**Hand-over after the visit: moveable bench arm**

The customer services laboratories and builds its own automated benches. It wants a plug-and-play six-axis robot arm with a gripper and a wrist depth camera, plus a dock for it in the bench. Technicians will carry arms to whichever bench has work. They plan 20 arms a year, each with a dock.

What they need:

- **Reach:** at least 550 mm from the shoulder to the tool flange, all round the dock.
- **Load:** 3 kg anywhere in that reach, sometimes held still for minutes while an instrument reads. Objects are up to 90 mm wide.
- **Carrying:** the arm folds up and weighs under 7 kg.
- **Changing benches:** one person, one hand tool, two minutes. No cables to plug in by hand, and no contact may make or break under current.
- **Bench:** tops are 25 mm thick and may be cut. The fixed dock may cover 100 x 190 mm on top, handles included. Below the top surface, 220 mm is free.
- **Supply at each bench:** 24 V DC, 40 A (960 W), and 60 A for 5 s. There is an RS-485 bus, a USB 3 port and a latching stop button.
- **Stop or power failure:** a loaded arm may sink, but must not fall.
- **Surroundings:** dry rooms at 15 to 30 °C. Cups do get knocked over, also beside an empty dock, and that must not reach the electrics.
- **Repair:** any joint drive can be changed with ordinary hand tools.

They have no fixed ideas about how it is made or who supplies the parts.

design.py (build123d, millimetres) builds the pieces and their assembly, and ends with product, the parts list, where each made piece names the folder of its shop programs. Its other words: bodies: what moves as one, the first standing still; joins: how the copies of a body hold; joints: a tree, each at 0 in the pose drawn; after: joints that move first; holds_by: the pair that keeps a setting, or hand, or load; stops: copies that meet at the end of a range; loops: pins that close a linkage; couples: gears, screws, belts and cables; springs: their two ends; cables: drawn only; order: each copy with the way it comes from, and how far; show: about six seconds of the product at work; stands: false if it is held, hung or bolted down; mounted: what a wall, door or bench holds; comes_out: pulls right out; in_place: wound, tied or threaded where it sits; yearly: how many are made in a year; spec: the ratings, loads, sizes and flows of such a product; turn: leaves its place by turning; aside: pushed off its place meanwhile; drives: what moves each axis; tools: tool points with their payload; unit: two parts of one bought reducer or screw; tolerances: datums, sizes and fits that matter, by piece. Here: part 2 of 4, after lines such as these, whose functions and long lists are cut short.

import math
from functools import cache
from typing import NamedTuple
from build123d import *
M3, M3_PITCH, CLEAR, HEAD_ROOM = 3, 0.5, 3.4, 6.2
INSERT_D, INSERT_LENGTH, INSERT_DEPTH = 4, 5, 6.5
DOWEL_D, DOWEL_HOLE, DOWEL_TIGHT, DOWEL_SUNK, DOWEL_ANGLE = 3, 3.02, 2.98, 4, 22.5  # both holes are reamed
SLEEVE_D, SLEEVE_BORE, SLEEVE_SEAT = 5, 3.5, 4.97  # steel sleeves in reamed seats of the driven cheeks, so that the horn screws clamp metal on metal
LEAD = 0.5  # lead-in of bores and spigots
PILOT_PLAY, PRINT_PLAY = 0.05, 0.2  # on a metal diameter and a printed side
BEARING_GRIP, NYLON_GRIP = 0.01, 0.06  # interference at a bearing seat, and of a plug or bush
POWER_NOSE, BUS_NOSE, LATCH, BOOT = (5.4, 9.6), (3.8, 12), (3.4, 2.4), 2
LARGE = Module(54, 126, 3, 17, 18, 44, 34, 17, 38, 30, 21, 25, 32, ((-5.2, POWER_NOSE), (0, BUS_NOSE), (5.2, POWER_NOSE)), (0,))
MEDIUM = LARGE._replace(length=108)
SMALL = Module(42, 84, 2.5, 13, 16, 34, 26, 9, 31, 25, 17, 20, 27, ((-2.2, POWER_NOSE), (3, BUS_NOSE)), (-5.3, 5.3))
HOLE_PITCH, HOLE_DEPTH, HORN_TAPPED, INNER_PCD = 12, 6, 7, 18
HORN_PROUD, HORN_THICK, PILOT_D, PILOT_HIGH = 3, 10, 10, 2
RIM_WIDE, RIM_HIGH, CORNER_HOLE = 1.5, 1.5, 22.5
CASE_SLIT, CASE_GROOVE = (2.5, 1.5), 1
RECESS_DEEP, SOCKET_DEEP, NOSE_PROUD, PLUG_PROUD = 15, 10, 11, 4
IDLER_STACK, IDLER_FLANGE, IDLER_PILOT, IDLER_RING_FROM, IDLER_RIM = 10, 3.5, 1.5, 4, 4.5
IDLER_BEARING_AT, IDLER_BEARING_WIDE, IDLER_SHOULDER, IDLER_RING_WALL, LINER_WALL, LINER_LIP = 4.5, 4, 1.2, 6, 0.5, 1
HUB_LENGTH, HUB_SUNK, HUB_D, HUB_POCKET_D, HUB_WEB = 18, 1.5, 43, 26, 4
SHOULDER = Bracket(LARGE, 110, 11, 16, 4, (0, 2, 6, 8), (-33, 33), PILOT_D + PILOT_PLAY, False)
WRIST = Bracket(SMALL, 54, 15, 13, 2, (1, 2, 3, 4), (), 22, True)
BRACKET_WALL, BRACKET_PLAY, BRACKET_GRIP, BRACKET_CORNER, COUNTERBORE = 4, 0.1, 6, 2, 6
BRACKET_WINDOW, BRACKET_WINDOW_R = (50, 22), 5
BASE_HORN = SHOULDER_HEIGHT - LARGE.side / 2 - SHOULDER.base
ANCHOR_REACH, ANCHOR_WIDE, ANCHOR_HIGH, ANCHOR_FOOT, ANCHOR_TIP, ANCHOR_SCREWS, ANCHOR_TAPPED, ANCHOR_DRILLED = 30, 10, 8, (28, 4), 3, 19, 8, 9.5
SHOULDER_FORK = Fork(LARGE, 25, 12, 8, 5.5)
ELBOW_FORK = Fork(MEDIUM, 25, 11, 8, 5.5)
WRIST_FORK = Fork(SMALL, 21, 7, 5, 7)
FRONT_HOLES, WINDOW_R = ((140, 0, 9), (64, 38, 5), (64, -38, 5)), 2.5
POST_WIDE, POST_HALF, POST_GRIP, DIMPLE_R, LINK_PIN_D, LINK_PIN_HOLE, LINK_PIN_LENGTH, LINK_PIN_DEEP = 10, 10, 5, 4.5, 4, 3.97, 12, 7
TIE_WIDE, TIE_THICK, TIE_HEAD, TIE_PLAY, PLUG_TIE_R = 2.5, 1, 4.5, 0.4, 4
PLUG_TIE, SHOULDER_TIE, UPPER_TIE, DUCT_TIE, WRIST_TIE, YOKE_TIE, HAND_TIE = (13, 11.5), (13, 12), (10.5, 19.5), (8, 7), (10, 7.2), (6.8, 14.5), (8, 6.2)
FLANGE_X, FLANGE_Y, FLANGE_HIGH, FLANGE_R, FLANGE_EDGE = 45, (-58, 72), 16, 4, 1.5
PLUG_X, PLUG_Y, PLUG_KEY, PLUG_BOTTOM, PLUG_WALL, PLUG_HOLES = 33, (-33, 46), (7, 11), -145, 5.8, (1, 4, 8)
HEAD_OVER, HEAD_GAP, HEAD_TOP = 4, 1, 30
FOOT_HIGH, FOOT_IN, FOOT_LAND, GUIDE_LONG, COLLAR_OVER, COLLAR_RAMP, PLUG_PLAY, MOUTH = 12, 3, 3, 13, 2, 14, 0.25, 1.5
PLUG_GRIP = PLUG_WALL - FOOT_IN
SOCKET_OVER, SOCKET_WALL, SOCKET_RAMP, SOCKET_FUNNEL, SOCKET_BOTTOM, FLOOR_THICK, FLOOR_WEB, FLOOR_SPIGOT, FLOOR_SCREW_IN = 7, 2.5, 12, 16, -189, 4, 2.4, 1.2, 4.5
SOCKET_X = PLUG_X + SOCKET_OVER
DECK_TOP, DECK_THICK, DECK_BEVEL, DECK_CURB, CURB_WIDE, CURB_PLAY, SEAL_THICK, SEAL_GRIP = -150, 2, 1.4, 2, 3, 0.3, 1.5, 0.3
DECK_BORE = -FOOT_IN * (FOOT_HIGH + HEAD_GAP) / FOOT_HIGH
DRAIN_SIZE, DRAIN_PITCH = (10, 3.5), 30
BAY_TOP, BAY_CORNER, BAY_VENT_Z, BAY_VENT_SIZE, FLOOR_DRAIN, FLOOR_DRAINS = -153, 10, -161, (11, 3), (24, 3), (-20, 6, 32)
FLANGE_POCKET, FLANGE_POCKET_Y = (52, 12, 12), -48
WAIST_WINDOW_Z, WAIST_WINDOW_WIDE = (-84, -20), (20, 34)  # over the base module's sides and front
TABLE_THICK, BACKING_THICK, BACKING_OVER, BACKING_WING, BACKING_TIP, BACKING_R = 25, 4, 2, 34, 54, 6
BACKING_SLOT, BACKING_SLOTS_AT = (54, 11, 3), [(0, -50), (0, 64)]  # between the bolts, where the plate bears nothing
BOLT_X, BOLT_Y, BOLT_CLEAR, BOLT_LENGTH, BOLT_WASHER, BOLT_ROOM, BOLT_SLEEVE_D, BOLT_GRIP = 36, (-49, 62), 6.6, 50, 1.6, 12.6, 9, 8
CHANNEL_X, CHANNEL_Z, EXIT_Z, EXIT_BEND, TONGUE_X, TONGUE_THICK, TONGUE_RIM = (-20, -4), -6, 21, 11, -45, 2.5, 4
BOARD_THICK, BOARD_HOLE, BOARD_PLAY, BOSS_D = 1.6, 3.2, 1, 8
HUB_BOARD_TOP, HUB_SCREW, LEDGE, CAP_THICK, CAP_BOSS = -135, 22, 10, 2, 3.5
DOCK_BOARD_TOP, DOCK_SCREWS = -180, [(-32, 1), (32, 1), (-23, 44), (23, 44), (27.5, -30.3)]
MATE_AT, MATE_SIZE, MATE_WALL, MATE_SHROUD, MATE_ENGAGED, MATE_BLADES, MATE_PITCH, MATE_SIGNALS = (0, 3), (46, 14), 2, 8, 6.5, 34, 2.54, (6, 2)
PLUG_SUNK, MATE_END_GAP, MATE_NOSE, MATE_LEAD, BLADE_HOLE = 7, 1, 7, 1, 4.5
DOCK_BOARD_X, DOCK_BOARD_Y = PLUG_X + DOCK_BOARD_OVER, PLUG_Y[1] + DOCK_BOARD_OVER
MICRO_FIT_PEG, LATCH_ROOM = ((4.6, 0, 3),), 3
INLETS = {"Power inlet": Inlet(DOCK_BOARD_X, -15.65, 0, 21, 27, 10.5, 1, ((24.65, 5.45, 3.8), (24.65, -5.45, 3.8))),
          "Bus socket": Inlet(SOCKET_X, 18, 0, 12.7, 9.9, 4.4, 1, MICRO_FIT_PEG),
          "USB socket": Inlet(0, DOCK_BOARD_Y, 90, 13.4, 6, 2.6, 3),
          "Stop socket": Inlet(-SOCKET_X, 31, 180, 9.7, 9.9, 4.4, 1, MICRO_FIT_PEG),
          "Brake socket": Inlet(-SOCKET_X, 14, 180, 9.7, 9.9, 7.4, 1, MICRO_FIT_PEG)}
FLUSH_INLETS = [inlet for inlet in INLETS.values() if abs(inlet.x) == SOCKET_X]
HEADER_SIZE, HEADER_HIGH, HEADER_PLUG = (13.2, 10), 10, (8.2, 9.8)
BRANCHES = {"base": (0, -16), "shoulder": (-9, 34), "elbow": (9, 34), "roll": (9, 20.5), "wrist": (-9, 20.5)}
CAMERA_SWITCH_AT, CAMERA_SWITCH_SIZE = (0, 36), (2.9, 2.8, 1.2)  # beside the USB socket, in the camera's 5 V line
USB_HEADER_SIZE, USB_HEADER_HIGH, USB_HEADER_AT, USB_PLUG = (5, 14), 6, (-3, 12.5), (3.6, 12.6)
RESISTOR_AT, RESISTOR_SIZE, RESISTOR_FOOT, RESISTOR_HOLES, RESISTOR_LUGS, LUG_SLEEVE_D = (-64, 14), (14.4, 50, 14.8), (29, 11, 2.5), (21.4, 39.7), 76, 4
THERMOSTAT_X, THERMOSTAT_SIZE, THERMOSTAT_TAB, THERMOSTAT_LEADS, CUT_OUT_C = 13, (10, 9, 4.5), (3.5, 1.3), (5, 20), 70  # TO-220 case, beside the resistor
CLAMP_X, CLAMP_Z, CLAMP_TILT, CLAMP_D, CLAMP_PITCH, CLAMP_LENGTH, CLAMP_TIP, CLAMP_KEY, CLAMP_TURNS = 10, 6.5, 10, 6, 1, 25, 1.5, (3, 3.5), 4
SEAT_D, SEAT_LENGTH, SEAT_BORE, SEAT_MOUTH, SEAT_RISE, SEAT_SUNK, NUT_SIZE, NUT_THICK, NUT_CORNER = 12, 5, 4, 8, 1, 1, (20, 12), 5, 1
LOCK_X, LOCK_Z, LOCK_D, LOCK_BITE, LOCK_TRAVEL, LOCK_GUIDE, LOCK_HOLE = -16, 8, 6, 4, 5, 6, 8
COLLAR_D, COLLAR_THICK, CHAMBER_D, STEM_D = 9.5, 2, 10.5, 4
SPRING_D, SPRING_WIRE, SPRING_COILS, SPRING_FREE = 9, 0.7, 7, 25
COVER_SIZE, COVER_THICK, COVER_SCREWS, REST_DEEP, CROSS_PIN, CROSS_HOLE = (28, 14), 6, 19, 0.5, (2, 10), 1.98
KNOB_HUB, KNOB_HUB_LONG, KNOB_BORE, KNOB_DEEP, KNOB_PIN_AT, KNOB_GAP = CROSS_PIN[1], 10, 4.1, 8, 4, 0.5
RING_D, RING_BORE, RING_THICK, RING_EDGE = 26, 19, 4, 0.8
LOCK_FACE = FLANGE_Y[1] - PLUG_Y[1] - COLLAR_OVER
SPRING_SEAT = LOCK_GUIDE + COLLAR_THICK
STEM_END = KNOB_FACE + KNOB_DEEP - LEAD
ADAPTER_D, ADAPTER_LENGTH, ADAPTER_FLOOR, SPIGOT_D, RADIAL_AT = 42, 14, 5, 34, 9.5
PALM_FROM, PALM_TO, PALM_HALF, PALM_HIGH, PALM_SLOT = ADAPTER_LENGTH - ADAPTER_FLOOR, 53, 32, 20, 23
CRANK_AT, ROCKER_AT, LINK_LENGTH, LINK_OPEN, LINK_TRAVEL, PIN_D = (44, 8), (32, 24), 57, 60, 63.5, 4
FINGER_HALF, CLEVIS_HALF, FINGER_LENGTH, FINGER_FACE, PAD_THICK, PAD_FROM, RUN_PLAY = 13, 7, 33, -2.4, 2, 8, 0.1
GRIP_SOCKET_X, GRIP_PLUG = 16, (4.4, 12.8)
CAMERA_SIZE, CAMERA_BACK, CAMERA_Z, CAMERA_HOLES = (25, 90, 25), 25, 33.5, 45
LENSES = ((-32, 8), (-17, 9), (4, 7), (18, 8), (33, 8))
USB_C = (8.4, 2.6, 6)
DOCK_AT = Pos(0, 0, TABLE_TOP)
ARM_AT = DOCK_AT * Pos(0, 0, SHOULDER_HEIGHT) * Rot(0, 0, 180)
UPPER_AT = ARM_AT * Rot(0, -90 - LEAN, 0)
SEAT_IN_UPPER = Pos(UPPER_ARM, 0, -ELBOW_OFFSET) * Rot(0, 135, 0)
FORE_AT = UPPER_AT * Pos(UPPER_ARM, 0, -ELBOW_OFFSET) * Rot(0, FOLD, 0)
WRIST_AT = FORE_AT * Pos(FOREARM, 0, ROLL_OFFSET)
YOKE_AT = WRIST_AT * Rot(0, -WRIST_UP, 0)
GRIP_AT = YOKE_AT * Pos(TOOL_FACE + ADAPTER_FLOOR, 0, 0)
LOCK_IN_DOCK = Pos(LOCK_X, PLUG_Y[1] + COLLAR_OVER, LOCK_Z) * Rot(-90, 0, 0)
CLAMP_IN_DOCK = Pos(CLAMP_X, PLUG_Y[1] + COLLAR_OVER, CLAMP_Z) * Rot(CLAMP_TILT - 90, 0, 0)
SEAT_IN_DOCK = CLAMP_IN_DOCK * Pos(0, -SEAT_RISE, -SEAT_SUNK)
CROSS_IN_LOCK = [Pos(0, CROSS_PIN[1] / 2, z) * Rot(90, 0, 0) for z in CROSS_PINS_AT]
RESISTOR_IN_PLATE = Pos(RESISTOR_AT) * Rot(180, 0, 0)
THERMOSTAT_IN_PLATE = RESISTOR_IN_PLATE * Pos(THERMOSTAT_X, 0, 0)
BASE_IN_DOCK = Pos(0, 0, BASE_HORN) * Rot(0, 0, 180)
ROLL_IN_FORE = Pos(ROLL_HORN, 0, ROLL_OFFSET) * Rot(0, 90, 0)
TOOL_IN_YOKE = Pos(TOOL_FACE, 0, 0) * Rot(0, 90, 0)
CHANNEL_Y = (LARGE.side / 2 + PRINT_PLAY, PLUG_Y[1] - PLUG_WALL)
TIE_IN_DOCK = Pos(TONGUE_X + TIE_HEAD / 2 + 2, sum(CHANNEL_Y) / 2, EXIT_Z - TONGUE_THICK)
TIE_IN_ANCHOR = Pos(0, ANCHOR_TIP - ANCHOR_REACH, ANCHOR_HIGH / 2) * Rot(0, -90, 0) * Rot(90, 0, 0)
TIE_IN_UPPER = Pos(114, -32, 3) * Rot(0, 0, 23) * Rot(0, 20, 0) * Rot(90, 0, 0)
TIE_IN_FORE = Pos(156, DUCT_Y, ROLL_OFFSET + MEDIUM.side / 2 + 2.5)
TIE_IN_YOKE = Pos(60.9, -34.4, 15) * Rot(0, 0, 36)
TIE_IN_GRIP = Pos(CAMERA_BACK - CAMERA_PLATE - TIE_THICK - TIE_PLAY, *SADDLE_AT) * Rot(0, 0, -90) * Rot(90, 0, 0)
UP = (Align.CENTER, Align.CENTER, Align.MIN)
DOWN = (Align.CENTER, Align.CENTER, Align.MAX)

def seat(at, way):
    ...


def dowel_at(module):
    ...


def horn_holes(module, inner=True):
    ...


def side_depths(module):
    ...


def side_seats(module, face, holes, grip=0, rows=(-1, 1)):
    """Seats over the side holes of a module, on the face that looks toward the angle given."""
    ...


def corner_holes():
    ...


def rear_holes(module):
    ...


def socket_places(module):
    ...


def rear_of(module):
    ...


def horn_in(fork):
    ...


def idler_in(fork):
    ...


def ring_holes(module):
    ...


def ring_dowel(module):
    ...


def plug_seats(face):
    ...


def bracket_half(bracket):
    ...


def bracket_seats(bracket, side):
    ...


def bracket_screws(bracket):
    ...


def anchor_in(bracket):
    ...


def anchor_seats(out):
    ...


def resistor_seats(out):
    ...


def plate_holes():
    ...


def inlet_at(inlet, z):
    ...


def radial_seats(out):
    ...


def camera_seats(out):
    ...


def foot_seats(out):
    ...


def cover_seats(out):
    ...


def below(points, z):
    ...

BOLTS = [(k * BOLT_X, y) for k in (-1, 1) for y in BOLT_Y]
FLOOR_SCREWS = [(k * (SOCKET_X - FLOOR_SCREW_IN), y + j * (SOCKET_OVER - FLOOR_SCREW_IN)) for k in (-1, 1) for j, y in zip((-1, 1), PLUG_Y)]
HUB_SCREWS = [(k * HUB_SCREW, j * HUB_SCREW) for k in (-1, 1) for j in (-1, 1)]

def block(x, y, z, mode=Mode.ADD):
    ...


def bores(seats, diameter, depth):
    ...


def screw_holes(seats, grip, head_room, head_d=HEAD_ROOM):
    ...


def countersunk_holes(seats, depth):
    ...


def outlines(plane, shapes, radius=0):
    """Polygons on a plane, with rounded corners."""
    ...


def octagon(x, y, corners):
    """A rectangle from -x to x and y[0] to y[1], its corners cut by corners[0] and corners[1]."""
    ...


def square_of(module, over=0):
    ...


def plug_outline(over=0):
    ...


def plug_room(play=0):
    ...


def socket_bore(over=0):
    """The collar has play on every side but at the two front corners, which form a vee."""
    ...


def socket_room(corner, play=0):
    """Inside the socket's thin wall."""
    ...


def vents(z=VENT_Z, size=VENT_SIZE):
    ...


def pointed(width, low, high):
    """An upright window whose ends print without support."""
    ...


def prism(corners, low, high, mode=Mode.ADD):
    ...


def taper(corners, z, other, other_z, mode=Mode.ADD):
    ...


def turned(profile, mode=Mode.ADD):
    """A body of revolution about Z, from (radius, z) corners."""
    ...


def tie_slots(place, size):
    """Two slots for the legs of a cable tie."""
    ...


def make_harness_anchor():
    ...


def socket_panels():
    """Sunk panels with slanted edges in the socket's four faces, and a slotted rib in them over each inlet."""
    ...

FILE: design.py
def make_dock():
    with BuildPart() as dock:
        with BuildSketch():
            with Locations((0, sum(FLANGE_Y) / 2)):
                RectangleRounded(2 * FLANGE_X, FLANGE_Y[1] - FLANGE_Y[0], FLANGE_R)
        extrude(amount=FLANGE_HIGH)
        chamfer(dock.edges().group_by(Axis.Z)[-1], FLANGE_EDGE)
        extrude(socket_outline(0), SOCKET_BOTTOM)  # hangs through the table top
        # The collar's bore. Under it the wall is thin and leaves room for a plug that comes in tilted; a funnel leads the foot into its guide and its tapered seat
        foot, end, under = PLUG_BOTTOM + FOOT_HIGH, PLUG_BOTTOM - HEAD_GAP, DECK_TOP - DECK_THICK
        guide, relief, ledge = plug_outline(PLUG_PLAY), socket_room(FLANGE_R), DECK_BORE - PLUG_PLAY - DECK_BEVEL
        sections = [(socket_bore(MOUTH), FLANGE_HIGH), (socket_bore(), FLANGE_HIGH - 2 * MOUTH), (socket_bore(), 0), (relief, -SOCKET_RAMP), (relief, foot + GUIDE_LONG + SOCKET_FUNNEL),
                    (guide, foot + GUIDE_LONG), (guide, foot + PLUG_PLAY * FOOT_HIGH / FOOT_IN), (plug_outline(DECK_BORE), end),
                    (plug_outline(DECK_BORE), under + DECK_BEVEL + PLUG_PLAY), (plug_outline(ledge), under), (plug_outline(ledge), BAY_TOP)]
        loft([outlines(Plane.XY.offset(z), [corners]) for corners, z in sections], ruled=True, mode=Mode.SUBTRACT)
        # Drains level with the deck, and the board's bay under it
        with Locations((0, PLUG_Y[0], DECK_TOP)):
            with GridLocations(DRAIN_PITCH, 0, 2, 1):
                Box(DRAIN_SIZE[0], 2 * SOCKET_OVER, DRAIN_SIZE[1], align=UP, mode=Mode.SUBTRACT)
        prism(socket_room(BAY_CORNER), SOCKET_BOTTOM, BAY_TOP, Mode.SUBTRACT)
        add(socket_panels(), mode=Mode.SUBTRACT)
        with BuildSketch():
            with Locations((0, FLANGE_POCKET_Y)):
                RectangleRounded(*FLANGE_POCKET[:2], WINDOW_R)
        extrude(amount=FLANGE_POCKET[2], mode=Mode.SUBTRACT)
        vents()
        vents(BAY_VENT_Z, BAY_VENT_SIZE)
        for inlet in INLETS.values():
            low, high = (SOCKET_BOTTOM - DOCK_BOARD_TOP, LATCH_ROOM) if inlet in FLUSH_INLETS else (-inlet.room, 0)
            with Locations(inlet_at(inlet, DOCK_BOARD_TOP)):
                block((-SOCKET_WALL, SOCKET_OVER), (-inlet.width / 2 - inlet.room, inlet.width / 2 + inlet.room), (low, inlet.height + inlet.room + high), Mode.SUBTRACT)
        # Bolts go through the flange from above, in steel sleeves
        bores([Pos(x, y, FLANGE_HIGH) for x, y in BOLTS], BOLT_ROOM, FLANGE_HIGH - BOLT_GRIP)
        bores(below(BOLTS, 0), BOLT_SLEEVE_D, FLANGE_HIGH)
        with Locations(CLAMP_IN_DOCK * Pos(0, 0, MOUTH + NUT_THICK)):
            Cylinder(BOLT_CLEAR / 2, LOCK_FACE, align=UP, mode=Mode.SUBTRACT)
            Box(NUT_SIZE[0] + PRINT_PLAY, NUT_SIZE[1] + PRINT_PLAY, 2 * NUT_THICK, align=DOWN, mode=Mode.SUBTRACT)
        bores(below(FLOOR_SCREWS, SOCKET_BOTTOM) + cover_seats(0), INSERT_D, INSERT_DEPTH + 1)
        bores([LOCK_IN_DOCK * Pos(0, 0, LOCK_FACE)], CHAMBER_D, LOCK_FACE - LOCK_GUIDE)
        bores([LOCK_IN_DOCK * Pos(0, 0, LOCK_FACE)], LOCK_D + 2 * PRINT_PLAY, LOCK_FACE)
    return dock.part


def socket_outline(z, over=0):
    with BuildSketch(Plane.XY.offset(z)) as sketch:
        with Locations((0, sum(PLUG_Y) / 2)):
            RectangleRounded(2 * (SOCKET_X + over), PLUG_Y[1] - PLUG_Y[0] + 2 * (SOCKET_OVER + over), FLANGE_R + over)
    return sketch.sketch


def make_dock_floor():
    board, web = DOCK_BOARD_TOP - BOARD_THICK, SOCKET_BOTTOM - FLOOR_THICK + FLOOR_WEB
    with BuildPart() as floor:
        extrude(socket_outline(SOCKET_BOTTOM), -FLOOR_THICK)
        chamfer(floor.edges().group_by(Axis.Z)[0], LEAD)
        taper(socket_room(BAY_CORNER, PLUG_PLAY), SOCKET_BOTTOM, socket_room(BAY_CORNER, PLUG_PLAY + LEAD), SOCKET_BOTTOM + FLOOR_SPIGOT)
        prism(socket_room(BAY_CORNER, PLUG_PLAY + LEAD + SOCKET_WALL), web, board, Mode.SUBTRACT)
        # Tongues close the wall's slots under the board's tabs, and carry them
        for inlet in FLUSH_INLETS:
            half = inlet.width / 2 + inlet.room - PLUG_PLAY
            with Locations(inlet_at(inlet, 0)):
                block((-SOCKET_WALL - BOARD_PLAY, 0), (-half, half), (SOCKET_BOTTOM, board))
        with BuildSketch(Plane.XY.offset(web)):
            with Locations(*[(0, y) for y in FLOOR_DRAINS]):
                SlotOverall(*FLOOR_DRAIN)
        extrude(amount=-FLOOR_WEB, mode=Mode.SUBTRACT)
        with Locations(*[(x, y, web) for x, y in DOCK_SCREWS]):
            Cylinder(BOSS_D / 2, board - web, align=UP)
        bores([Pos(x, y, board) for x, y in DOCK_SCREWS], INSERT_D, INSERT_DEPTH)
        countersunk_holes(below(FLOOR_SCREWS, SOCKET_BOTTOM - FLOOR_THICK), FLOOR_THICK)
    return floor.part


def curb_size(over):
    return [size + 2 * over for size in MATE_SIZE]


def make_dock_deck():
    edge = DECK_BORE - PLUG_PLAY
    with BuildPart() as deck:
        taper(plug_outline(edge - DECK_BEVEL), 0, plug_outline(edge), DECK_BEVEL)
        prism(plug_outline(edge), DECK_BEVEL, DECK_THICK)
        # A curb stands round the connector, steadies it, and carries its seal
        with BuildSketch():
            with Locations(MATE_AT):
                RectangleRounded(*curb_size(CURB_WIDE), WINDOW_R)
        extrude(amount=DECK_THICK + DECK_CURB)
        for z, over in ((0, CURB_PLAY + LEAD), (2 * LEAD, CURB_PLAY), (DECK_THICK + DECK_CURB, CURB_PLAY)):
            with BuildSketch(Plane.XY.offset(z)):
                with Locations(MATE_AT):
                    Rectangle(*curb_size(over))
        loft(ruled=True, mode=Mode.SUBTRACT)
    return deck.part


def make_deck_seal():  # its lip grips the connector all round
    with BuildPart() as seal:
        with BuildSketch():
            RectangleRounded(*curb_size(CURB_WIDE), WINDOW_R)
            RectangleRounded(*curb_size(-SEAL_GRIP), LEAD, mode=Mode.SUBTRACT)
        extrude(amount=SEAL_THICK)
    return seal.part


def backing_outline():
    side, front, back = FLANGE_X + BACKING_OVER, FLANGE_Y[0] - BACKING_OVER, FLANGE_Y[1] + BACKING_OVER
    return [(-side, front), (side, front), (side, back), (-side, back), *[(-side - BACKING_WING, RESISTOR_AT[1] + k * BACKING_TIP / 2) for k in (1, -1)]]


def make_backing_plate():  # its wing carries and cools the brake resistor, and carries its thermostat
    with BuildPart() as plate:
        with BuildSketch() as sketch:
            Polygon(*backing_outline(), align=None)
            fillet(sketch.vertices(), BACKING_R)
            add(socket_outline(0, LEAD), mode=Mode.SUBTRACT)
            with Locations(*BOLTS):
                Circle(BOLT_CLEAR / 2, mode=Mode.SUBTRACT)
            with Locations(*BACKING_SLOTS_AT):
                RectangleRounded(*BACKING_SLOT, mode=Mode.SUBTRACT)
        extrude(amount=BACKING_THICK)
        bores(plate_holes(), M3, BACKING_THICK)
    return plate.part


def make_plug_housing():
    rear, seat_half, head = BASE_HORN - LARGE.length, CHANNEL_Y[0], FLANGE_HIGH + HEAD_GAP
    with BuildPart() as plug:
        prism(plug_outline(HEAD_OVER), head, HEAD_TOP)
        chamfer(plug.edges().group_by(Axis.Z)[-1], FLANGE_EDGE)
        # Collar, waist and foot, keyed by their two larger corners
        prism(plug_outline(COLLAR_OVER), 0, head)
        foot = PLUG_BOTTOM + FOOT_HIGH
        sections = [(-FOOT_IN, PLUG_BOTTOM), (0, foot), (0, foot + FOOT_LAND), (-FOOT_IN, foot + FOOT_LAND + 2 * FOOT_IN), (-FOOT_IN, -COLLAR_RAMP), (COLLAR_OVER, 0)]
        loft([outlines(Plane.XY.offset(z), [plug_outline(over)]) for over, z in sections], ruled=True)
        # Seat for the base module's 54 mm case, and the room for the hub board and the base lead's coil under it
        prism(square_of(LARGE, PRINT_PLAY), rear, HEAD_TOP, Mode.SUBTRACT)
        taper(square_of(LARGE, PRINT_PLAY), HEAD_TOP - 1, square_of(LARGE, PRINT_PLAY + 1), HEAD_TOP, Mode.SUBTRACT)
        prism(plug_room(), PLUG_BOTTOM, rear, Mode.SUBTRACT)
        for x, y in HUB_SCREWS:
            block((x - math.copysign(LEDGE / 2, x), math.copysign(seat_half + LEAD, x)), (y - math.copysign(LEDGE / 2, y), math.copysign(seat_half + LEAD, y)), (HUB_BOARD_TOP, rear))
        bores(below(HUB_SCREWS, HUB_BOARD_TOP), INSERT_D, INSERT_DEPTH + 1)
        vents()
        extrude(outlines(Plane.YZ, [pointed(WAIST_WINDOW_WIDE[0], *WAIST_WINDOW_Z)], WINDOW_R), 2 * PLUG_X, both=True, mode=Mode.SUBTRACT)
        extrude(outlines(Plane.XZ, [pointed(WAIST_WINDOW_WIDE[1], *WAIST_WINDOW_Z)], WINDOW_R), 2 * PLUG_X, mode=Mode.SUBTRACT)
        # The harness rises beside the module, leaves by an open groove in the head, and is tied through two closed slots in a tongue; every plug passes
        with BuildSketch(Plane.XY.offset(EXIT_Z)):
            with Locations((TONGUE_X, sum(CHANNEL_Y) / 2)):
                RectangleRounded(HEAD_OVER - PLUG_X - TONGUE_X, PLUG_TIE[0] + 2 * TONGUE_RIM, TIE_THICK, align=(Align.MIN, Align.CENTER))
        extrude(amount=-TONGUE_THICK)
        tie_slots(TIE_IN_DOCK, PLUG_TIE)
        prism([corner for corner in plug_room() if corner[1] > 0] + [(-seat_half, seat_half), (seat_half, seat_half)], rear, CHANNEL_Z, Mode.SUBTRACT)
        tip = seat_half - LARGE.corner + 2 * LEAD
        block((-tip, tip), (0, seat_half), (rear, HEAD_TOP), Mode.SUBTRACT)  # blunts the seat's corners along the channel
        near, wide = CHANNEL_X
        way = [(wide, CHANNEL_Z), (wide, HEAD_TOP), (2 * TONGUE_X, HEAD_TOP), (2 * TONGUE_X, EXIT_Z), (near - EXIT_BEND, EXIT_Z), (near, EXIT_Z - EXIT_BEND), (near, CHANNEL_Z)]
        extrude(outlines(Plane.XZ.offset(-CHANNEL_Y[1]), [way]), CHANNEL_Y[1] - CHANNEL_Y[0], mode=Mode.SUBTRACT)
        block((2 * TONGUE_X, near - EXIT_BEND), (seat_half, PLUG_Y[1] + HEAD_OVER), (EXIT_Z, HEAD_TOP), Mode.SUBTRACT)  # blunts the mouth's edge
        screw_holes(plug_seats(0) + plug_seats(180), PLUG_GRIP, PLUG_WALL + COLLAR_OVER)
        # The foot and the collar's ramp lift the lock pin, which then drops into its hole
        bores([LOCK_IN_DOCK], LOCK_HOLE, LOCK_BITE + 1)
        bores([SEAT_IN_DOCK * Pos(0, 0, SEAT_LENGTH)], SEAT_D + PILOT_PLAY, 2 * SEAT_LENGTH)
    return plug.part


def make_plug_cap():
    with BuildPart() as cap:
        prism(plug_room(PLUG_PLAY), 0, CAP_THICK)
        with Locations(*[(x, y, CAP_THICK) for x, y in HUB_SCREWS]):
            Cylinder(BOSS_D / 2 - LEAD, CAP_BOSS, align=UP)
        with Locations(MATE_AT):
            Box(MATE_SIZE[0] + 1, MATE_SIZE[1] + 1, 3 * CAP_THICK, mode=Mode.SUBTRACT)
        bores(below(HUB_SCREWS, 0), CLEAR, CAP_THICK + CAP_BOSS)
    return cap.part


def bare_board(outline, screws, legs):
    blades = [(MATE_AT[0] + k * MATE_BLADES / 2, MATE_AT[1], BLADE_HOLE) for k in (-1, 1)]
    with BuildPart() as board:
        prism(outline, 0, BOARD_THICK)
        bores(below(screws, 0), BOARD_HOLE, BOARD_THICK)
        for x, y, diameter in blades + legs:
            bores(below([(x, y)], 0), diameter, BOARD_THICK)
    return board.part


def make_hub_board():
    return bare_board(plug_room(BOARD_PLAY / 2), HUB_SCREWS, [])


def dock_board_outline():
    """Anticlockwise, with a tab under each flush socket."""
    corners, tip = socket_room(BAY_CORNER, BOARD_PLAY / 2), SOCKET_X - LEAD

    def tabs(side):
        inlets = sorted((inlet for inlet in FLUSH_INLETS if side * inlet.x > 0), key=lambda inlet: side * inlet.y)
        half_tab = [(DOCK_BOARD_X, LEAD), (DOCK_BOARD_X + LEAD, 0), (tip, 0)]
        return [(side * x, inlet.y + k * side * (inlet.width / 2 + wider)) for inlet in inlets for k in (-1, 1) for x, wider in half_tab[::-k]]
    return corners[:2] + tabs(1) + corners[2:6] + tabs(-1) + corners[6:]


def make_dock_board():
    legs = [(*tuple((inlet_at(inlet, 0) * Pos(-back, aside)).position)[:2], hole) for inlet in INLETS.values() for back, aside, hole in inlet.legs]
    return bare_board(dock_board_outline(), DOCK_SCREWS, legs)


def make_clamp_nut():
    with BuildPart() as nut:
        with BuildSketch():
            RectangleRounded(*NUT_SIZE, NUT_CORNER)
            Circle(CLAMP_D / 2, mode=Mode.SUBTRACT)
        extrude(amount=NUT_THICK)
    return nut.part


def clamp_seat_profile():
    bore, mouth, outside = SEAT_BORE / 2, SEAT_MOUTH / 2, SEAT_D / 2
    return [(mouth, 0), (outside, 0), (outside, LEAD - SEAT_LENGTH), (outside - LEAD, -SEAT_LENGTH), (bore, -SEAT_LENGTH), (bore, bore - mouth)]


def make_clamp_seat():
    with BuildPart() as bush:
        turned(clamp_seat_profile())
    return bush.part


def lock_pin_profile():
    pin, collar, stem, stop = LOCK_D / 2, COLLAR_D / 2, STEM_D / 2, LOCK_FACE - LOCK_TRAVEL
    return [(0, -LOCK_BITE), (pin - 1, -LOCK_BITE), (pin, 1 - LOCK_BITE), (pin, LOCK_GUIDE), (collar, LOCK_GUIDE), (collar, SPRING_SEAT), (pin, SPRING_SEAT), (pin, stop), (stem, stop),
            (stem, STEM_END - LEAD), (stem - LEAD, STEM_END), (0, STEM_END)]


def make_lock_pin():
    with BuildPart() as pin:
        turned(lock_pin_profile())
        with Locations(*CROSS_IN_LOCK):
            Cylinder(CROSS_HOLE / 2, CROSS_PIN[1], align=UP, mode=Mode.SUBTRACT)
    return pin.part


def make_lock_spring():
    with BuildPart() as spring:
        Cylinder(SPRING_D / 2, LOCK_FACE - SPRING_SEAT, align=UP)
        Cylinder(SPRING_D / 2 - SPRING_WIRE, LOCK_FACE - SPRING_SEAT, align=UP, mode=Mode.SUBTRACT)
    return spring.part


def make_lock_cover():
    with BuildPart() as cover:
        with BuildSketch():
            RectangleRounded(*COVER_SIZE, FLANGE_R)
            Circle(STEM_D / 2 + PRINT_PLAY, mode=Mode.SUBTRACT)
            with GridLocations(COVER_SCREWS, 0, 2, 1):
                Circle(CLEAR / 2, mode=Mode.SUBTRACT)
            Rectangle(CROSS_PIN[0] + 2 * PRINT_PLAY, CROSS_PIN[1] + 2 * PRINT_PLAY, mode=Mode.SUBTRACT)
        extrude(amount=COVER_THICK)
        with Locations((0, 0, COVER_THICK)):  # the cross pin's rest, across its slot
            Box(CROSS_PIN[1] + 2 * PRINT_PLAY, CROSS_PIN[0], REST_DEEP, align=DOWN, mode=Mode.SUBTRACT)
    return cover.part


def make_lock_knob():
    """The ring lies to one side of the hub, so that it swings up and nothing swings down onto the table."""
    half = KNOB_HUB / 2
    centre = (half - RING_D / 2, KNOB_HUB_LONG + RING_BORE / 2)
    with BuildPart() as knob:
        with BuildSketch(Plane.XZ.offset(half)):
            Polygon((-half, 0), (half, 0), (half, centre[1]), centre, (centre[0] - RING_BORE / 2, centre[1] - RING_D / 4), (-half, KNOB_PIN_AT), align=None)
            with Locations(centre):
                Circle(RING_D / 2)
                Circle(RING_BORE / 2, mode=Mode.SUBTRACT)
        extrude(amount=-RING_THICK)
        chamfer(knob.edges().filter_by(GeomType.CIRCLE).filter_by(lambda edge: edge.is_closed), RING_EDGE)
        Box(KNOB_HUB, KNOB_HUB, KNOB_HUB_LONG, align=UP)
        Cylinder(KNOB_BORE / 2, KNOB_DEEP, align=UP, mode=Mode.SUBTRACT)
        bores([seat((0, half, KNOB_PIN_AT), (0, 1, 0))], CROSS_HOLE, KNOB_HUB)
    return knob.part


# Machined joint pieces

def bracket_of(bracket):
    half, top = bracket_half(bracket), bracket.base + bracket.wall_high
    with BuildPart() as part:
        with BuildSketch():
            RectangleRounded(2 * half, bracket.length, BRACKET_CORNER)
            Circle(bracket.bore / 2, mode=Mode.SUBTRACT)
            for y in bracket.windows:
                with Locations((0, y)):
                    RectangleRounded(*BRACKET_WINDOW, BRACKET_WINDOW_R, mode=Mode.SUBTRACT)
        extrude(amount=top)
        inner = half - BRACKET_WALL
        channel = [(inner, bracket.base), (inner, top - LEAD), (inner + LEAD, top)]
        bevel = [(half - bracket.bevel, 0), (half, 0), (half, bracket.bevel)]
        shapes = [channel + [(-x, z) for x, z in channel[::-1]], bevel, [(-x, z) for x, z in bevel]]
        extrude(outlines(Plane.XZ, shapes), bracket.length, both=True, mode=Mode.SUBTRACT)
        pilot = (HUB_D + PILOT_PLAY if bracket.on_hub else bracket.bore) / 2
        turned([(0, 0), (pilot + LEAD, 0), (pilot, LEAD), (pilot, HUB_SUNK), (0, HUB_SUNK)], Mode.SUBTRACT)
        screw_holes([Pos(x, y, BRACKET_GRIP) for x, y in bracket_screws(bracket)], BRACKET_GRIP, top, COUNTERBORE)
        for diameter, depth in ((M3, ANCHOR_TAPPED), (M3 - M3_PITCH, ANCHOR_DRILLED)):
            bores([anchor_in(bracket) * s for s in anchor_seats(0)], diameter, depth)
        bores([Pos(*dowel_at(LARGE), bracket.base)], DOWEL_HOLE, bracket.base)
        bores(bracket_seats(bracket, 1) + bracket_seats(bracket, -1), CLEAR, BRACKET_WALL)
    return part.part


def make_shoulder_bracket():
    return bracket_of(SHOULDER)


def make_wrist_bracket():
    return bracket_of(WRIST)


def roll_hub_profile():
    pilot, outside, pocket, top = (PILOT_D + PILOT_PLAY) / 2, HUB_D / 2, HUB_POCKET_D / 2, HUB_LENGTH + HUB_SUNK
    return [(pilot + LEAD, 0), (outside - LEAD, 0), (outside, LEAD), (outside, top - LEAD), (outside - LEAD, top),
            (pocket + LEAD, top), (pocket, top - LEAD), (pocket, HUB_WEB), (pilot + LEAD, HUB_WEB), (pilot, HUB_WEB - LEAD), (pilot, LEAD)]


def make_roll_hub():
    top = HUB_LENGTH + HUB_SUNK
    with BuildPart() as hub:
        turned(roll_hub_profile())
        bores([Pos(x, y, top) for x, y in horn_holes(LARGE, False)], CLEAR, top)
        bores([Pos(*dowel_at(LARGE), top)], DOWEL_HOLE, top)
    return hub.part

def spigot_profile(module):
    bore, pilot, flange = module.way / 2, (module.recess_d - PILOT_PLAY) / 2, module.rear_pcd / 2 + IDLER_RIM
    shoulder, race, end = module.bore / 2 + IDLER_SHOULDER, (module.bore + BEARING_GRIP) / 2, IDLER_BEARING_AT + IDLER_BEARING_WIDE
    return [(bore + LEAD, -IDLER_PILOT), (pilot - LEAD, -IDLER_PILOT), (pilot, LEAD - IDLER_PILOT), (pilot, 0), (flange, 0), (flange, IDLER_FLANGE), (shoulder, IDLER_FLANGE),
            (shoulder, IDLER_BEARING_AT), (race, IDLER_BEARING_AT), (race, end - LEAD), (race - LEAD, end), (bore + LEAD, end), (bore, end - LEAD), (bore, LEAD - IDLER_PILOT)]


def idler_spigot(module):
    with BuildPart() as spigot:
        turned(spigot_profile(module))
        countersunk_holes([Pos(x, y, IDLER_FLANGE) for x, y in rear_holes(module)], IDLER_FLANGE)
    return spigot.part


def ring_profile(module):
    lip, race, outside = module.outer / 2 - IDLER_SHOULDER, (module.outer - BEARING_GRIP) / 2, module.outer / 2 + IDLER_RING_WALL
    low, shoulder, top = IDLER_RING_FROM, IDLER_BEARING_AT + IDLER_BEARING_WIDE, IDLER_STACK
    return [(race + LEAD, low), (outside - LEAD, low), (outside, low + LEAD), (outside, top - LEAD), (outside - LEAD, top), (lip + LEAD, top), (lip, top - LEAD),
            (lip, shoulder), (race, shoulder), (race, low + LEAD)]


def idler_ring(module):
    with BuildPart() as ring:
        turned(ring_profile(module))
        bores([Pos(x, y, IDLER_STACK) for x, y in ring_holes(module)], M3, IDLER_STACK - IDLER_RING_FROM)
        bores([Pos(*ring_dowel(module), IDLER_STACK)], DOWEL_TIGHT, IDLER_STACK - IDLER_RING_FROM)
    return ring.part


def make_large_spigot():
    return idler_spigot(LARGE)


def make_small_spigot():
    return idler_spigot(SMALL)


def make_large_ring():
    return idler_ring(LARGE)


def make_small_ring():
    return idler_ring(SMALL)


def adapter_profile():
    pilot, cup, outside = (PILOT_D + PILOT_PLAY) / 2, (SPIGOT_D + PILOT_PLAY) / 2, ADAPTER_D / 2
    return [(pilot + LEAD, 0), (outside - LEAD, 0), (outside, LEAD), (outside, ADAPTER_LENGTH - LEAD), (outside - LEAD, ADAPTER_LENGTH), (cup + LEAD, ADAPTER_LENGTH),
            (cup, ADAPTER_LENGTH - LEAD), (cup, ADAPTER_FLOOR), (pilot, ADAPTER_FLOOR), (pilot, LEAD)]


def make_gripper_adapter():
    with BuildPart() as adapter:
        turned(adapter_profile())
        countersunk_holes([Pos(x, y, ADAPTER_FLOOR) for x, y in horn_holes(SMALL)], ADAPTER_FLOOR)  # the PH42 horn's eight M3 holes
        bores([Pos(*dowel_at(SMALL), ADAPTER_FLOOR)], DOWEL_HOLE, ADAPTER_FLOOR)
        bores(radial_seats(ADAPTER_D / 2), CLEAR, (ADAPTER_D - SPIGOT_D) / 2 + 1)
    return adapter.part


# Bought units. Motor, cycloidal reducer, output bearing, encoders and driver are inside each module's case.

def case_holes(module):
    sides = [s for face in (0, 90, 180, 270) for s in side_seats(module, face, range(len(side_depths(module))))]
    rear = [rear_of(module) * Pos(x, y) for x, y in rear_holes(module)]
    return sides + rear + ([Pos(x, y, -HORN_PROUD) for x, y in corner_holes()] if module is not SMALL else [])


def module_case(module):
    half, front, rear, cover = module.side / 2, -HORN_PROUD, -module.length, 3
    reducer = -(module.first + HOLE_PITCH / 2)
    with BuildPart() as case:
        prism(square_of(module), rear, front)
        with Locations((0, 0, front)):
            Cylinder(module.horn_d / 2 + RIM_WIDE, RIM_HIGH, align=UP)
        bores([Pos()], module.horn_d + RUN_PLAY, HORN_THICK + RUN_PLAY)
        # Seams behind the reducer and round the rear cover, reliefs for the case bolts, and in each side a sunk panel, a slit behind it and two long grooves
        for z in (reducer, rear + cover):
            with BuildSketch(Plane.XY.offset(z)):
                Rectangle(2 * module.side, 2 * module.side)
                Polygon(*square_of(module, -LEAD), align=None, mode=Mode.SUBTRACT)
            extrude(amount=LEAD, mode=Mode.SUBTRACT)
        with PolarLocations(0, 4):
            block((module.row + 3, half), (module.row + 3, half), (reducer, -HORN_THICK), Mode.SUBTRACT)
            block((half - LEAD, half), (4 - module.row, module.row - 4), (rear + 3 * cover, reducer - 2 * cover), Mode.SUBTRACT)
            block((half - CASE_SLIT[1], half), (4 - module.row, module.row - 4), (rear + 1.5 * cover, rear + 1.5 * cover + CASE_SLIT[0]), Mode.SUBTRACT)
            for k in (-1, 1):
                block((half - LEAD, half), (k * (module.row + 3), k * (module.row + 3 + CASE_GROOVE)), (rear + 3 * cover, reducer - 2 * cover), Mode.SUBTRACT)
        bores([rear_of(module)], module.recess_d, RECESS_DEEP)
        for place in socket_places(module):
            for x, size in module.noses:
                extrude(outlines(Plane(place * Pos(x, 0, 0)), [keyed(size)]), -SOCKET_DEEP, mode=Mode.SUBTRACT)
        bores(case_holes(module), M3, HOLE_DEPTH)
    return case.part


def module_horn(module):
    with BuildPart() as horn:
        Cylinder(module.horn_d / 2, HORN_THICK, align=DOWN)
        Cylinder(PILOT_D / 2, PILOT_HIGH, align=UP)
        chamfer(horn.edges().group_by(Axis.Z)[-1], LEAD)
        bores([Pos(x, y) for x, y in horn_holes(module)], M3, HORN_TAPPED)
        bores([Pos(dowel_at(module))], DOWEL_D, DOWEL_SUNK)
    return horn.part


def bearing_ring(bore, outer, width, inner):
    """One ring of a thin-section bearing; the outer one includes the rolling elements and seals."""
    split_at = bore / 2 + 0.4 * (outer - bore) / 2
    with BuildPart() as ring:
        if inner:
            turned([(bore / 2, 0), (split_at, 0), (split_at, width), (bore / 2, width)])
        else:
            seal, land = split_at + RUN_PLAY / 2, outer / 2 - 0.3 * (outer - bore) / 2
            turned([(seal, 0.3), (land, 0.3), (land, 0), (outer / 2, 0), (outer / 2, width), (land, width), (land, width - 0.3), (seal, width - 0.3)])
    return ring.part


def palm_holes():
    return [TOOL_IN_GRIP * s for s in radial_seats(SPIGOT_D / 2)] + foot_seats(0)


TOOL_IN_GRIP = Pos(-ADAPTER_FLOOR, 0, 0) * Rot(0, 90, 0)
GRIP_SOCKET = Pos(GRIP_SOCKET_X, -PALM_HALF, 0) * Rot(90, 0, 0)
PIVOT_GAP = (ROCKER_AT[0] - CRANK_AT[0], ROCKER_AT[1] - CRANK_AT[1])


def make_gripper_body():
    palm = [(PALM_FROM, PALM_HALF - 2), (PALM_FROM + 2, PALM_HALF), (ROCKER_AT[0] + 6, PALM_HALF), (PALM_TO, 15)]
    with BuildPart() as body:
        prism(palm + [(x, -y) for x, y in palm[::-1]], -PALM_HIGH, PALM_HIGH)
        chamfer(body.edges().group_by(Axis.Z)[0] + body.edges().group_by(Axis.Z)[-1], 1)
        with Locations(Rot(0, 90, 0)):
            Cylinder(SPIGOT_D / 2, PALM_FROM, align=UP)
        block((PALM_SLOT, 2 * PALM_TO), (-PALM_TO, PALM_TO), (-FINGER_HALF - RUN_PLAY, FINGER_HALF + RUN_PLAY), Mode.SUBTRACT)
        block((PALM_SLOT, CRANK_AT[0] - 9), (-15, 15), (-FINGER_HALF - 1, FINGER_HALF + 1))
        bores([Pos(x, k * y, PALM_HIGH) for x, y in (CRANK_AT, ROCKER_AT) for k in (1, -1)], PIN_D + RUN_PLAY, 2 * PALM_HIGH)
        bores(palm_holes(), M3, HOLE_DEPTH)
        extrude(outlines(Plane(GRIP_SOCKET), [keyed(GRIP_PLUG)]), -SOCKET_DEEP, mode=Mode.SUBTRACT)
    return body.part


def finger_link(hub_r, half_wide):
    with BuildPart() as link:
        Cylinder(hub_r, 2 * FINGER_HALF)
        with BuildSketch():
            SlotCenterPoint((LINK_LENGTH / 2, 0), (LINK_LENGTH, 0), 2 * half_wide)
        extrude(amount=FINGER_HALF - 1, both=True)
        for k in (1, -1):
            block((LINK_LENGTH - 17, 2 * LINK_LENGTH), (-hub_r, hub_r), (k * CLEVIS_HALF, k * PALM_HIGH), Mode.SUBTRACT)
        with BuildSketch(Plane.XZ):
            with Locations((23, 0)):
                RectangleRounded(24, 13, 3)
        extrude(amount=hub_r, both=True, mode=Mode.SUBTRACT)
        Cylinder(PIN_D / 2, 2 * PALM_HIGH)
        with Locations((LINK_LENGTH, 0)):
            Cylinder(PIN_D / 2, 2 * FINGER_HALF)
    return link.part


def make_gripper_crank():
    return finger_link(CRANK_AT[1] - LEAD, 4)


def make_gripper_rocker():
    return finger_link(5.5, 4)


def make_gripper_finger():
    x, y = PIVOT_GAP
    outline = [(-3, -4), (PAD_FROM, -4), (PAD_FROM, FINGER_FACE), (FINGER_LENGTH, FINGER_FACE), (FINGER_LENGTH, 2), (10, 10), (x + 3, y + 5), (x - 3, y + 4), (x - 5, y - 2), (-5, -1)]
    with BuildPart() as finger:
        prism(outline, -FINGER_HALF, FINGER_HALF)
        prism([(6, -8), (6, 4), (x + 8, y + 8), (x - 10, y + 8), (x - 10, -8)], -CLEVIS_HALF - RUN_PLAY, CLEVIS_HALF + RUN_PLAY, Mode.SUBTRACT)
        bores([Pos(0, 0, FINGER_HALF), Pos(x, y, FINGER_HALF)], PIN_D + RUN_PLAY, 2 * FINGER_HALF)
    return finger.part


def make_gripper_pad():
    with BuildPart() as pad:
        block((PAD_FROM, FINGER_LENGTH), (FINGER_FACE - PAD_THICK, FINGER_FACE), (1 - FINGER_HALF, FINGER_HALF - 1))
    return pad.part


CAMERA_SOCKET = Pos(CAMERA_BACK + 8, -CAMERA_SIZE[1] / 2, CAMERA_Z) * Rot(90, 0, 0)


def make_camera():
    deep, wide, high = CAMERA_SIZE
    with BuildPart() as camera:
        with BuildSketch(Plane.YZ.offset(CAMERA_BACK)):
            with Locations((0, CAMERA_Z)):
                SlotOverall(wide, high)
        extrude(amount=deep)
        fillet(camera.edges().group_by(Axis.X)[0], 3)
        with BuildSketch(Plane.YZ.offset(CAMERA_BACK + deep)):
            with Locations((0, CAMERA_Z)):
                SlotOverall(wide - 4, high - 4)
        extrude(amount=-1, mode=Mode.SUBTRACT)
        bores(camera_seats(0), M3, M3 + 1)
        with Locations(CAMERA_SOCKET):
            Box(*USB_C, align=DOWN, mode=Mode.SUBTRACT)
    return camera.part


def make_camera_glass():
    deep, wide, high = CAMERA_SIZE
    with BuildPart() as glass:
        with BuildSketch(Plane.YZ.offset(CAMERA_BACK + deep)):
            with Locations((0, CAMERA_Z)):
                SlotOverall(wide - 4, high - 4)
        extrude(amount=-1)
        for y, diameter in LENSES:
            bores([seat((CAMERA_BACK + deep, y, CAMERA_Z), (1, 0, 0))], diameter, LEAD)
    return glass.part


def make_camera_plug():
    with BuildPart() as plug:
        Box(USB_C[0], USB_C[1] + NYLON_GRIP, USB_C[2], align=DOWN)
        with BuildSketch():
            SlotOverall(12, 6.5)
        extrude(amount=12)
    return plug.part


def keyed(size):
    """The outline of a plug, with two corners cut deeper than the others so that it goes in one way only."""
    return octagon(size[0] / 2, (-size[1] / 2, size[1] / 2), (min(size) / 12, min(size) / 6))


def lead_plug(size, length=SOCKET_DEEP + PLUG_PROUD):
    """A keyed plug, with its back at Z = 0."""
    size = (size[0] + NYLON_GRIP, size[1])
    with BuildPart() as plug:
        prism(keyed(size), LEAD - length, 0)
        taper(keyed([v - 2 * LEAD for v in size]), -length, keyed(size), LEAD - length)
    return plug.part


def module_plug(module):
    """The power and bus plugs of one lead, side by side in its boot, with their backs at Z = 0."""
    with BuildPart() as plug:
        for x, size in module.noses:
            with Locations((x, 0, 0)):
                add(lead_plug(size, NOSE_PROUD + SOCKET_DEEP))
                if size is POWER_NOSE:
                    block((-LATCH[0] / 2, LATCH[0] / 2), (0, size[1] / 2 + LATCH[1]), (1 - NOSE_PROUD, -BOOT))
        block((module.noses[0][0], module.noses[-1][0]), (-POWER_NOSE[1] / 2, POWER_NOSE[1] / 2), (-BOOT, 0))
    return plug.part


def header(size, high, cavity, deep):
    """A shrouded connector that stands on Z = 0."""
    with BuildPart() as shroud:
        Box(*size, high, align=UP)
        prism(cavity, high - deep, high, Mode.SUBTRACT)
    return shroud.part


MATE_CAVITY = (MATE_SIZE[0] - 2 * MATE_WALL, MATE_SIZE[1] - 2 * MATE_WALL)


def make_arm_connector():
    with BuildPart() as shroud:
        Box(*MATE_SIZE, MATE_SHROUD, align=UP)
        with Locations((0, 0, MATE_SHROUD)):
            Box(*MATE_CAVITY, MATE_ENGAGED, align=DOWN, mode=Mode.SUBTRACT)
        chamfer(shroud.faces().sort_by(Axis.Z)[-1].inner_wires()[0].edges(), MATE_LEAD)
    return shroud.part


def make_dock_connector():
    high = HUB_BOARD_TOP - BOARD_THICK - MATE_SHROUD + MATE_ENGAGED - MATE_END_GAP - DOCK_BOARD_TOP
    with BuildPart() as socket:
        with BuildSketch():
            RectangleRounded(*MATE_SIZE, LEAD + SEAL_GRIP)
        extrude(amount=high - MATE_NOSE)
        chamfer(socket.edges().group_by(Axis.Z)[-1], SEAL_GRIP + PRINT_PLAY)
        Box(MATE_CAVITY[0] - PRINT_PLAY, MATE_CAVITY[1] - PRINT_PLAY, high, align=UP)
        chamfer(socket.edges().group_by(Axis.Z)[-1], MATE_LEAD)
        # The live contacts lie recessed: two power slots and twelve signal holes
        with Locations((0, 0, high)):
            with GridLocations(MATE_BLADES, 0, 2, 1):
                Box(2, 6, MATE_ENGAGED, align=DOWN, mode=Mode.SUBTRACT)
            with GridLocations(MATE_PITCH, MATE_PITCH, *MATE_SIGNALS):
                Box(1, 1, MATE_ENGAGED, align=DOWN, mode=Mode.SUBTRACT)
    return socket.part


def inlet_mouth(inlet):
    return (inlet.height - 1.6, inlet.width - 2)


def inlet_socket(inlet):
    with BuildPart() as socket:
        block((-inlet.depth, 0), (-inlet.width / 2, inlet.width / 2), (0, inlet.height))
        extrude(outlines(Plane(Pos(0, 0, inlet.height / 2) * Rot(0, 90, 0)), [keyed(inlet_mouth(inlet))]), -0.6 * inlet.depth, mode=Mode.SUBTRACT)
    return socket.part


def make_camera_switch():
    with BuildPart() as switch:
        Box(*CAMERA_SWITCH_SIZE, align=UP)
    return switch.part


def make_brake_resistor():
    wide, long, high = RESISTOR_SIZE
    with BuildPart() as resistor:
        Box(wide, long, high, align=UP)
        fillet(resistor.edges().filter_by(Axis.Y).group_by(Axis.Z)[-1], 5)
        for k in (-1, 1):
            block((0, k * RESISTOR_FOOT[0] / 2), (k * (long / 2 - RESISTOR_FOOT[1]), k * long / 2), (0, RESISTOR_FOOT[2]))
        with Locations((0, 0, high / 2)):
            Cylinder(LUG_SLEEVE_D / 2, RESISTOR_LUGS, rotation=(90, 0, 0))
        screw_holes(resistor_seats(RESISTOR_FOOT[2]), RESISTOR_FOOT[2], high)
    return resistor.part


def make_thermostat():
    (wide, long, high), (tab, thick), (pitch, reach) = THERMOSTAT_SIZE, THERMOSTAT_TAB, THERMOSTAT_LEADS
    with BuildPart() as thermostat:
        block((-wide / 2, wide / 2), (-tab, tab), (0, thick))
        block((-wide / 2, wide / 2), (-tab - long, -tab), (0, high))
        with Locations(*[seat((k * pitch / 2, -reach, high / 2), (0, 1, 0)) for k in (-1, 1)]):
            Cylinder(LUG_SLEEVE_D / 4, reach - tab - long, align=UP)
        bores([Pos(0, 0, thick)], CLEAR, thick)
    return thermostat.part


def make_clamp_screw():
    shank, (key, deep) = CLAMP_D / 2, CLAMP_KEY
    with BuildPart() as screw:
        turned([(0, 0), (CLAMP_TIP / 2, 0), (shank, shank - CLAMP_TIP / 2), (shank, CLAMP_LENGTH - LEAD), (shank - LEAD, CLAMP_LENGTH), (0, CLAMP_LENGTH)])
        with BuildSketch(Plane.XY.offset(CLAMP_LENGTH)):
            RegularPolygon(key / 2, 6, major_radius=False)
        extrude(amount=-deep, mode=Mode.SUBTRACT)
    return screw.part


# Standard parts

def socket_screw(d, length, head_d, head_high, key):
    with BuildPart() as screw:
        turned([(0, -length), (0.38 * d, -length), (d / 2, 0.12 * d - length), (d / 2, 0), (head_d / 2, 0), (head_d / 2, 0.9 * head_high), (head_d / 2 - 0.1 * head_high, head_high), (0, head_high)])
        with BuildSketch(Plane.XY.offset(head_high)):
            RegularPolygon(key / 2, 6, major_radius=False)
        extrude(amount=-0.55 * head_high, mode=Mode.SUBTRACT)
    return screw.part


@cache
def cap_screw(length):
    return socket_screw(M3, length, 5.5, 3, 2.5)


def shaped_screw(length, head):
    with BuildPart() as screw:
        turned([(0, -length), (1.15, -length), (M3 / 2, 0.35 - length), *head, (0, head[-1][1])])
        with BuildSketch(Plane.XY.offset(head[-1][1])):
            RegularPolygon(1, 6, major_radius=False)
        extrude(amount=-1.1, mode=Mode.SUBTRACT)
    return screw.part


@cache
def button_screw(length):
    return shaped_screw(length, [(M3 / 2, 0), (2.85, 0), (2.85, 0.25), (2.6, 0.66), (2, 1.25), (1.3, 1.65)])


@cache
def countersunk_screw(length):
    return shaped_screw(length, [(M3 / 2, -1.86), (3.36, 0)])


def lock_nut():
    with BuildPart() as nut:
        with BuildSketch():
            RegularPolygon(5, 6, major_radius=False)
        extrude(amount=5.2)
        turned([(0, 0), (5, 0), (5.8, 0.62), (5.8, 4.58), (5, 5.2), (0, 5.2)], Mode.INTERSECT)
        turned([(0, 5.2), (4.7, 5.2), (4.7, 6.3), (4, 7), (0, 7)])
        Cylinder(3, 7, align=UP, mode=Mode.SUBTRACT)
    return nut.part


def sleeve_of(outside, bore, length, align):
    with BuildPart() as tube:
        Cylinder(outside / 2, length, align=align)
        Cylinder(bore / 2, length, align=align, mode=Mode.SUBTRACT)
    return tube.part


def liner(module):  # keeps the leads off the spigot's bore and passes their plugs; its lip holds it captive
    bore = module.way
    with BuildPart() as bush:
        with Locations((0, 0, -IDLER_PILOT)):
            Cylinder((bore + NYLON_GRIP) / 2, IDLER_PILOT + IDLER_BEARING_AT + IDLER_BEARING_WIDE, align=UP)
            Cylinder(bore / 2 + LINER_LIP, LINER_WALL, align=DOWN)
        Cylinder(bore / 2 - LINER_WALL, 2 * IDLER_STACK, mode=Mode.SUBTRACT)
    return bush.part


def cable_tie(size):
    with BuildPart() as tie:
        with BuildSketch(Plane.YZ):
            with Locations((0, size[1] / 2)):
                RectangleRounded(size[0] + 2 * TIE_THICK, size[1] + 2 * TIE_THICK, 1.5 * TIE_THICK)
                Rectangle(*size, mode=Mode.SUBTRACT)
        extrude(amount=TIE_WIDE / 2, both=True)
        with Locations((0, 0, size[1])):
            Box(TIE_HEAD, TIE_HEAD, TIE_HEAD - TIE_THICK, align=UP)
    return tie.part


def plug_tie():  # pulled tight over the leads, with its head at the side, so that the upper arm passes over it when it leans right back
    wide, high = PLUG_TIE
    with BuildPart() as tie:
        for over, mode in ((TIE_THICK, Mode.ADD), (0, Mode.SUBTRACT)):
            with BuildSketch(Plane.YZ) as loop:
                with Locations((0, high / 2)):
                    Rectangle(wide + 2 * over, high + 2 * over)
                fillet(loop.vertices().group_by(Axis.Y)[-1], PLUG_TIE_R + over)
            extrude(amount=TIE_WIDE / 2, both=True, mode=mode)
        with Locations(seat((0, -wide / 2, TONGUE_THICK + TIE_PLAY + TIE_HEAD / 2), (0, -1, 0))):
            Box(TIE_HEAD, TIE_HEAD, TIE_HEAD - TIE_THICK, align=UP)
    return tie.part


def dowel(length, diameter=DOWEL_D):
    with BuildPart() as pin:
        Cylinder(diameter / 2, length, align=UP)
        chamfer(pin.edges().filter_by(GeomType.CIRCLE), diameter / 10)
    return pin.part


# Where the pieces stand

J1_AT = DOCK_AT * BASE_IN_DOCK
J2_AT = ARM_AT * horn_in(SHOULDER_FORK)
J3_AT = UPPER_AT * SEAT_IN_UPPER * horn_in(ELBOW_FORK)
J4_AT = FORE_AT * ROLL_IN_FORE
J5_AT = WRIST_AT * horn_in(WRIST_FORK)
J6_AT = YOKE_AT * TOOL_IN_YOKE
MODULES = [(J1_AT, LARGE), (J2_AT, LARGE), (J3_AT, MEDIUM), (J4_AT, MEDIUM), (J5_AT, SMALL), (J6_AT, SMALL)]
FORKS = [(UPPER_AT, SHOULDER_FORK), (FORE_AT, ELBOW_FORK), (YOKE_AT, WRIST_FORK)]
H2_AT, H3_AT, H5_AT = (link * horn_in(fork) for link, fork in FORKS)
SPIGOTS_AT = [J2_AT * rear_of(LARGE), J3_AT * rear_of(MEDIUM), J5_AT * rear_of(SMALL)]
RINGS_AT = [link * idler_in(fork) for link, fork in FORKS]
SHOULDER_BRACKET_AT, WRIST_BRACKET_AT = J1_AT, J4_AT * Pos(0, 0, HUB_LENGTH)
BRACKETS = [(SHOULDER_BRACKET_AT, SHOULDER), (WRIST_BRACKET_AT, WRIST)]
ANCHORS_AT = [at * anchor_in(bracket) for at, bracket in BRACKETS]
LOCK_AT, CLAMP_AT = DOCK_AT * LOCK_IN_DOCK, DOCK_AT * CLAMP_IN_DOCK
HUB_BOARD_AT = DOCK_AT * Pos(0, 0, HUB_BOARD_TOP - BOARD_THICK)
DOCK_BOARD_AT = DOCK_AT * Pos(0, 0, DOCK_BOARD_TOP - BOARD_THICK)
CAP_Z, BACKING_Z = HUB_BOARD_TOP - BOARD_THICK - CAP_BOSS - CAP_THICK, -TABLE_THICK - BACKING_THICK
RESISTOR_PLACE, THERMOSTAT_PLACE = (DOCK_AT * Pos(0, 0, BACKING_Z) * at for at in (RESISTOR_IN_PLATE, THERMOSTAT_IN_PLATE))
INLETS_AT = {name: DOCK_AT * inlet_at(inlet, DOCK_BOARD_TOP) for name, inlet in INLETS.items()}
BRAKE = INLETS["Brake socket"]
BRAKE_PLUG_AT = INLETS_AT["Brake socket"] * Pos(SOCKET_DEEP + PLUG_PROUD - 0.6 * BRAKE.depth, 0, BRAKE.height / 2) * Rot(0, 90, 0)
HEADERS_AT = [DOCK_AT * Pos(*at, HUB_BOARD_TOP) for at in BRANCHES.values()]
PLUG_BACK = HEADER_HIGH - PLUG_SUNK + SOCKET_DEEP + PLUG_PROUD
HUB_PLUGS_AT = [at * Pos(0, 0, PLUG_BACK) * Rot(0, 0, 90) for at in HEADERS_AT]
USB_HEADER_PLACE = DOCK_AT * Pos(*USB_HEADER_AT, HUB_BOARD_TOP) * Rot(0, 0, 90)
USB_PLUG_AT = USB_HEADER_PLACE * Pos(0, 0, USB_HEADER_HIGH + 2)
PLUGS_AT = [at * place * Pos(0, 0, NOSE_PROUD) for at, module in MODULES for place in socket_places(module)]
GRIP_PLUG_AT = GRIP_AT * GRIP_SOCKET * Pos(0, 0, PLUG_PROUD)
PLUG_TIE_AT, UPPER_TIE_AT, DUCT_TIE_AT, YOKE_TIE_AT, HAND_TIE_AT = DOCK_AT * TIE_IN_DOCK, UPPER_AT * TIE_IN_UPPER, FORE_AT * TIE_IN_FORE, YOKE_AT * TIE_IN_YOKE, GRIP_AT * TIE_IN_GRIP
SHOULDER_TIE_AT, WRIST_TIE_AT = (at * TIE_IN_ANCHOR for at in ANCHORS_AT)
TIES_AT = [PLUG_TIE_AT, SHOULDER_TIE_AT, UPPER_TIE_AT, DUCT_TIE_AT, WRIST_TIE_AT, YOKE_TIE_AT, HAND_TIE_AT]
HANDS_AT = [GRIP_AT, GRIP_AT * Rot(180, 0, 0)]
FINGER_PIVOT = (CRANK_AT[0] + LINK_LENGTH * math.cos(math.radians(LINK_OPEN)), CRANK_AT[1] + LINK_LENGTH * math.sin(math.radians(LINK_OPEN)))
FINGERS_AT = [hand * Pos(FINGER_PIVOT) for hand in HANDS_AT]

if __name__ == "__main__":
    cases = {module: module_case(module) for module in (LARGE, MEDIUM, SMALL)}
    large_horn, small_horn = module_horn(LARGE), module_horn(SMALL)
    spigot, ring, large_liner, anchor = make_large_spigot(), make_large_ring(), liner(LARGE), make_harness_anchor()
    large_inner, large_outer, small_inner, small_outer = (bearing_ring(m.bore, m.outer, IDLER_BEARING_WIDE, inner) for m in (LARGE, SMALL) for inner in (True, False))
    crank, rocker, finger, pad = make_gripper_crank(), make_gripper_rocker(), make_gripper_finger(), make_gripper_pad()
    power_plug, large_plug, small_plug = lead_plug(HEADER_PLUG), module_plug(LARGE), module_plug(SMALL)
    power_header = header(HEADER_SIZE, HEADER_HIGH, [(-y, x) for x, y in keyed(HEADER_PLUG)], PLUG_SUNK)
    insert, bolt_sleeve = sleeve_of(INSERT_D, M3, INSERT_LENGTH, DOWN), sleeve_of(BOLT_SLEEVE_D, BOLT_CLEAR, BOLT_GRIP, DOWN)
    horn_sleeve, wrist_sleeve = (sleeve_of(SLEEVE_D, SLEEVE_BORE, fork.grip, DOWN) for fork in (SHOULDER_FORK, WRIST_FORK))
    bolt, washer, nut = socket_screw(6, BOLT_LENGTH, 10, 6, 5), sleeve_of(12, 6.4, BOLT_WASHER, UP), lock_nut()
    short_dowel, link_dowel, cross_pin, idler_seat = dowel(2 * DOWEL_SUNK), dowel(LINK_PIN_LENGTH, LINK_PIN_D), dowel(*CROSS_PIN[::-1]), Pos(0, 0, IDLER_BEARING_AT)
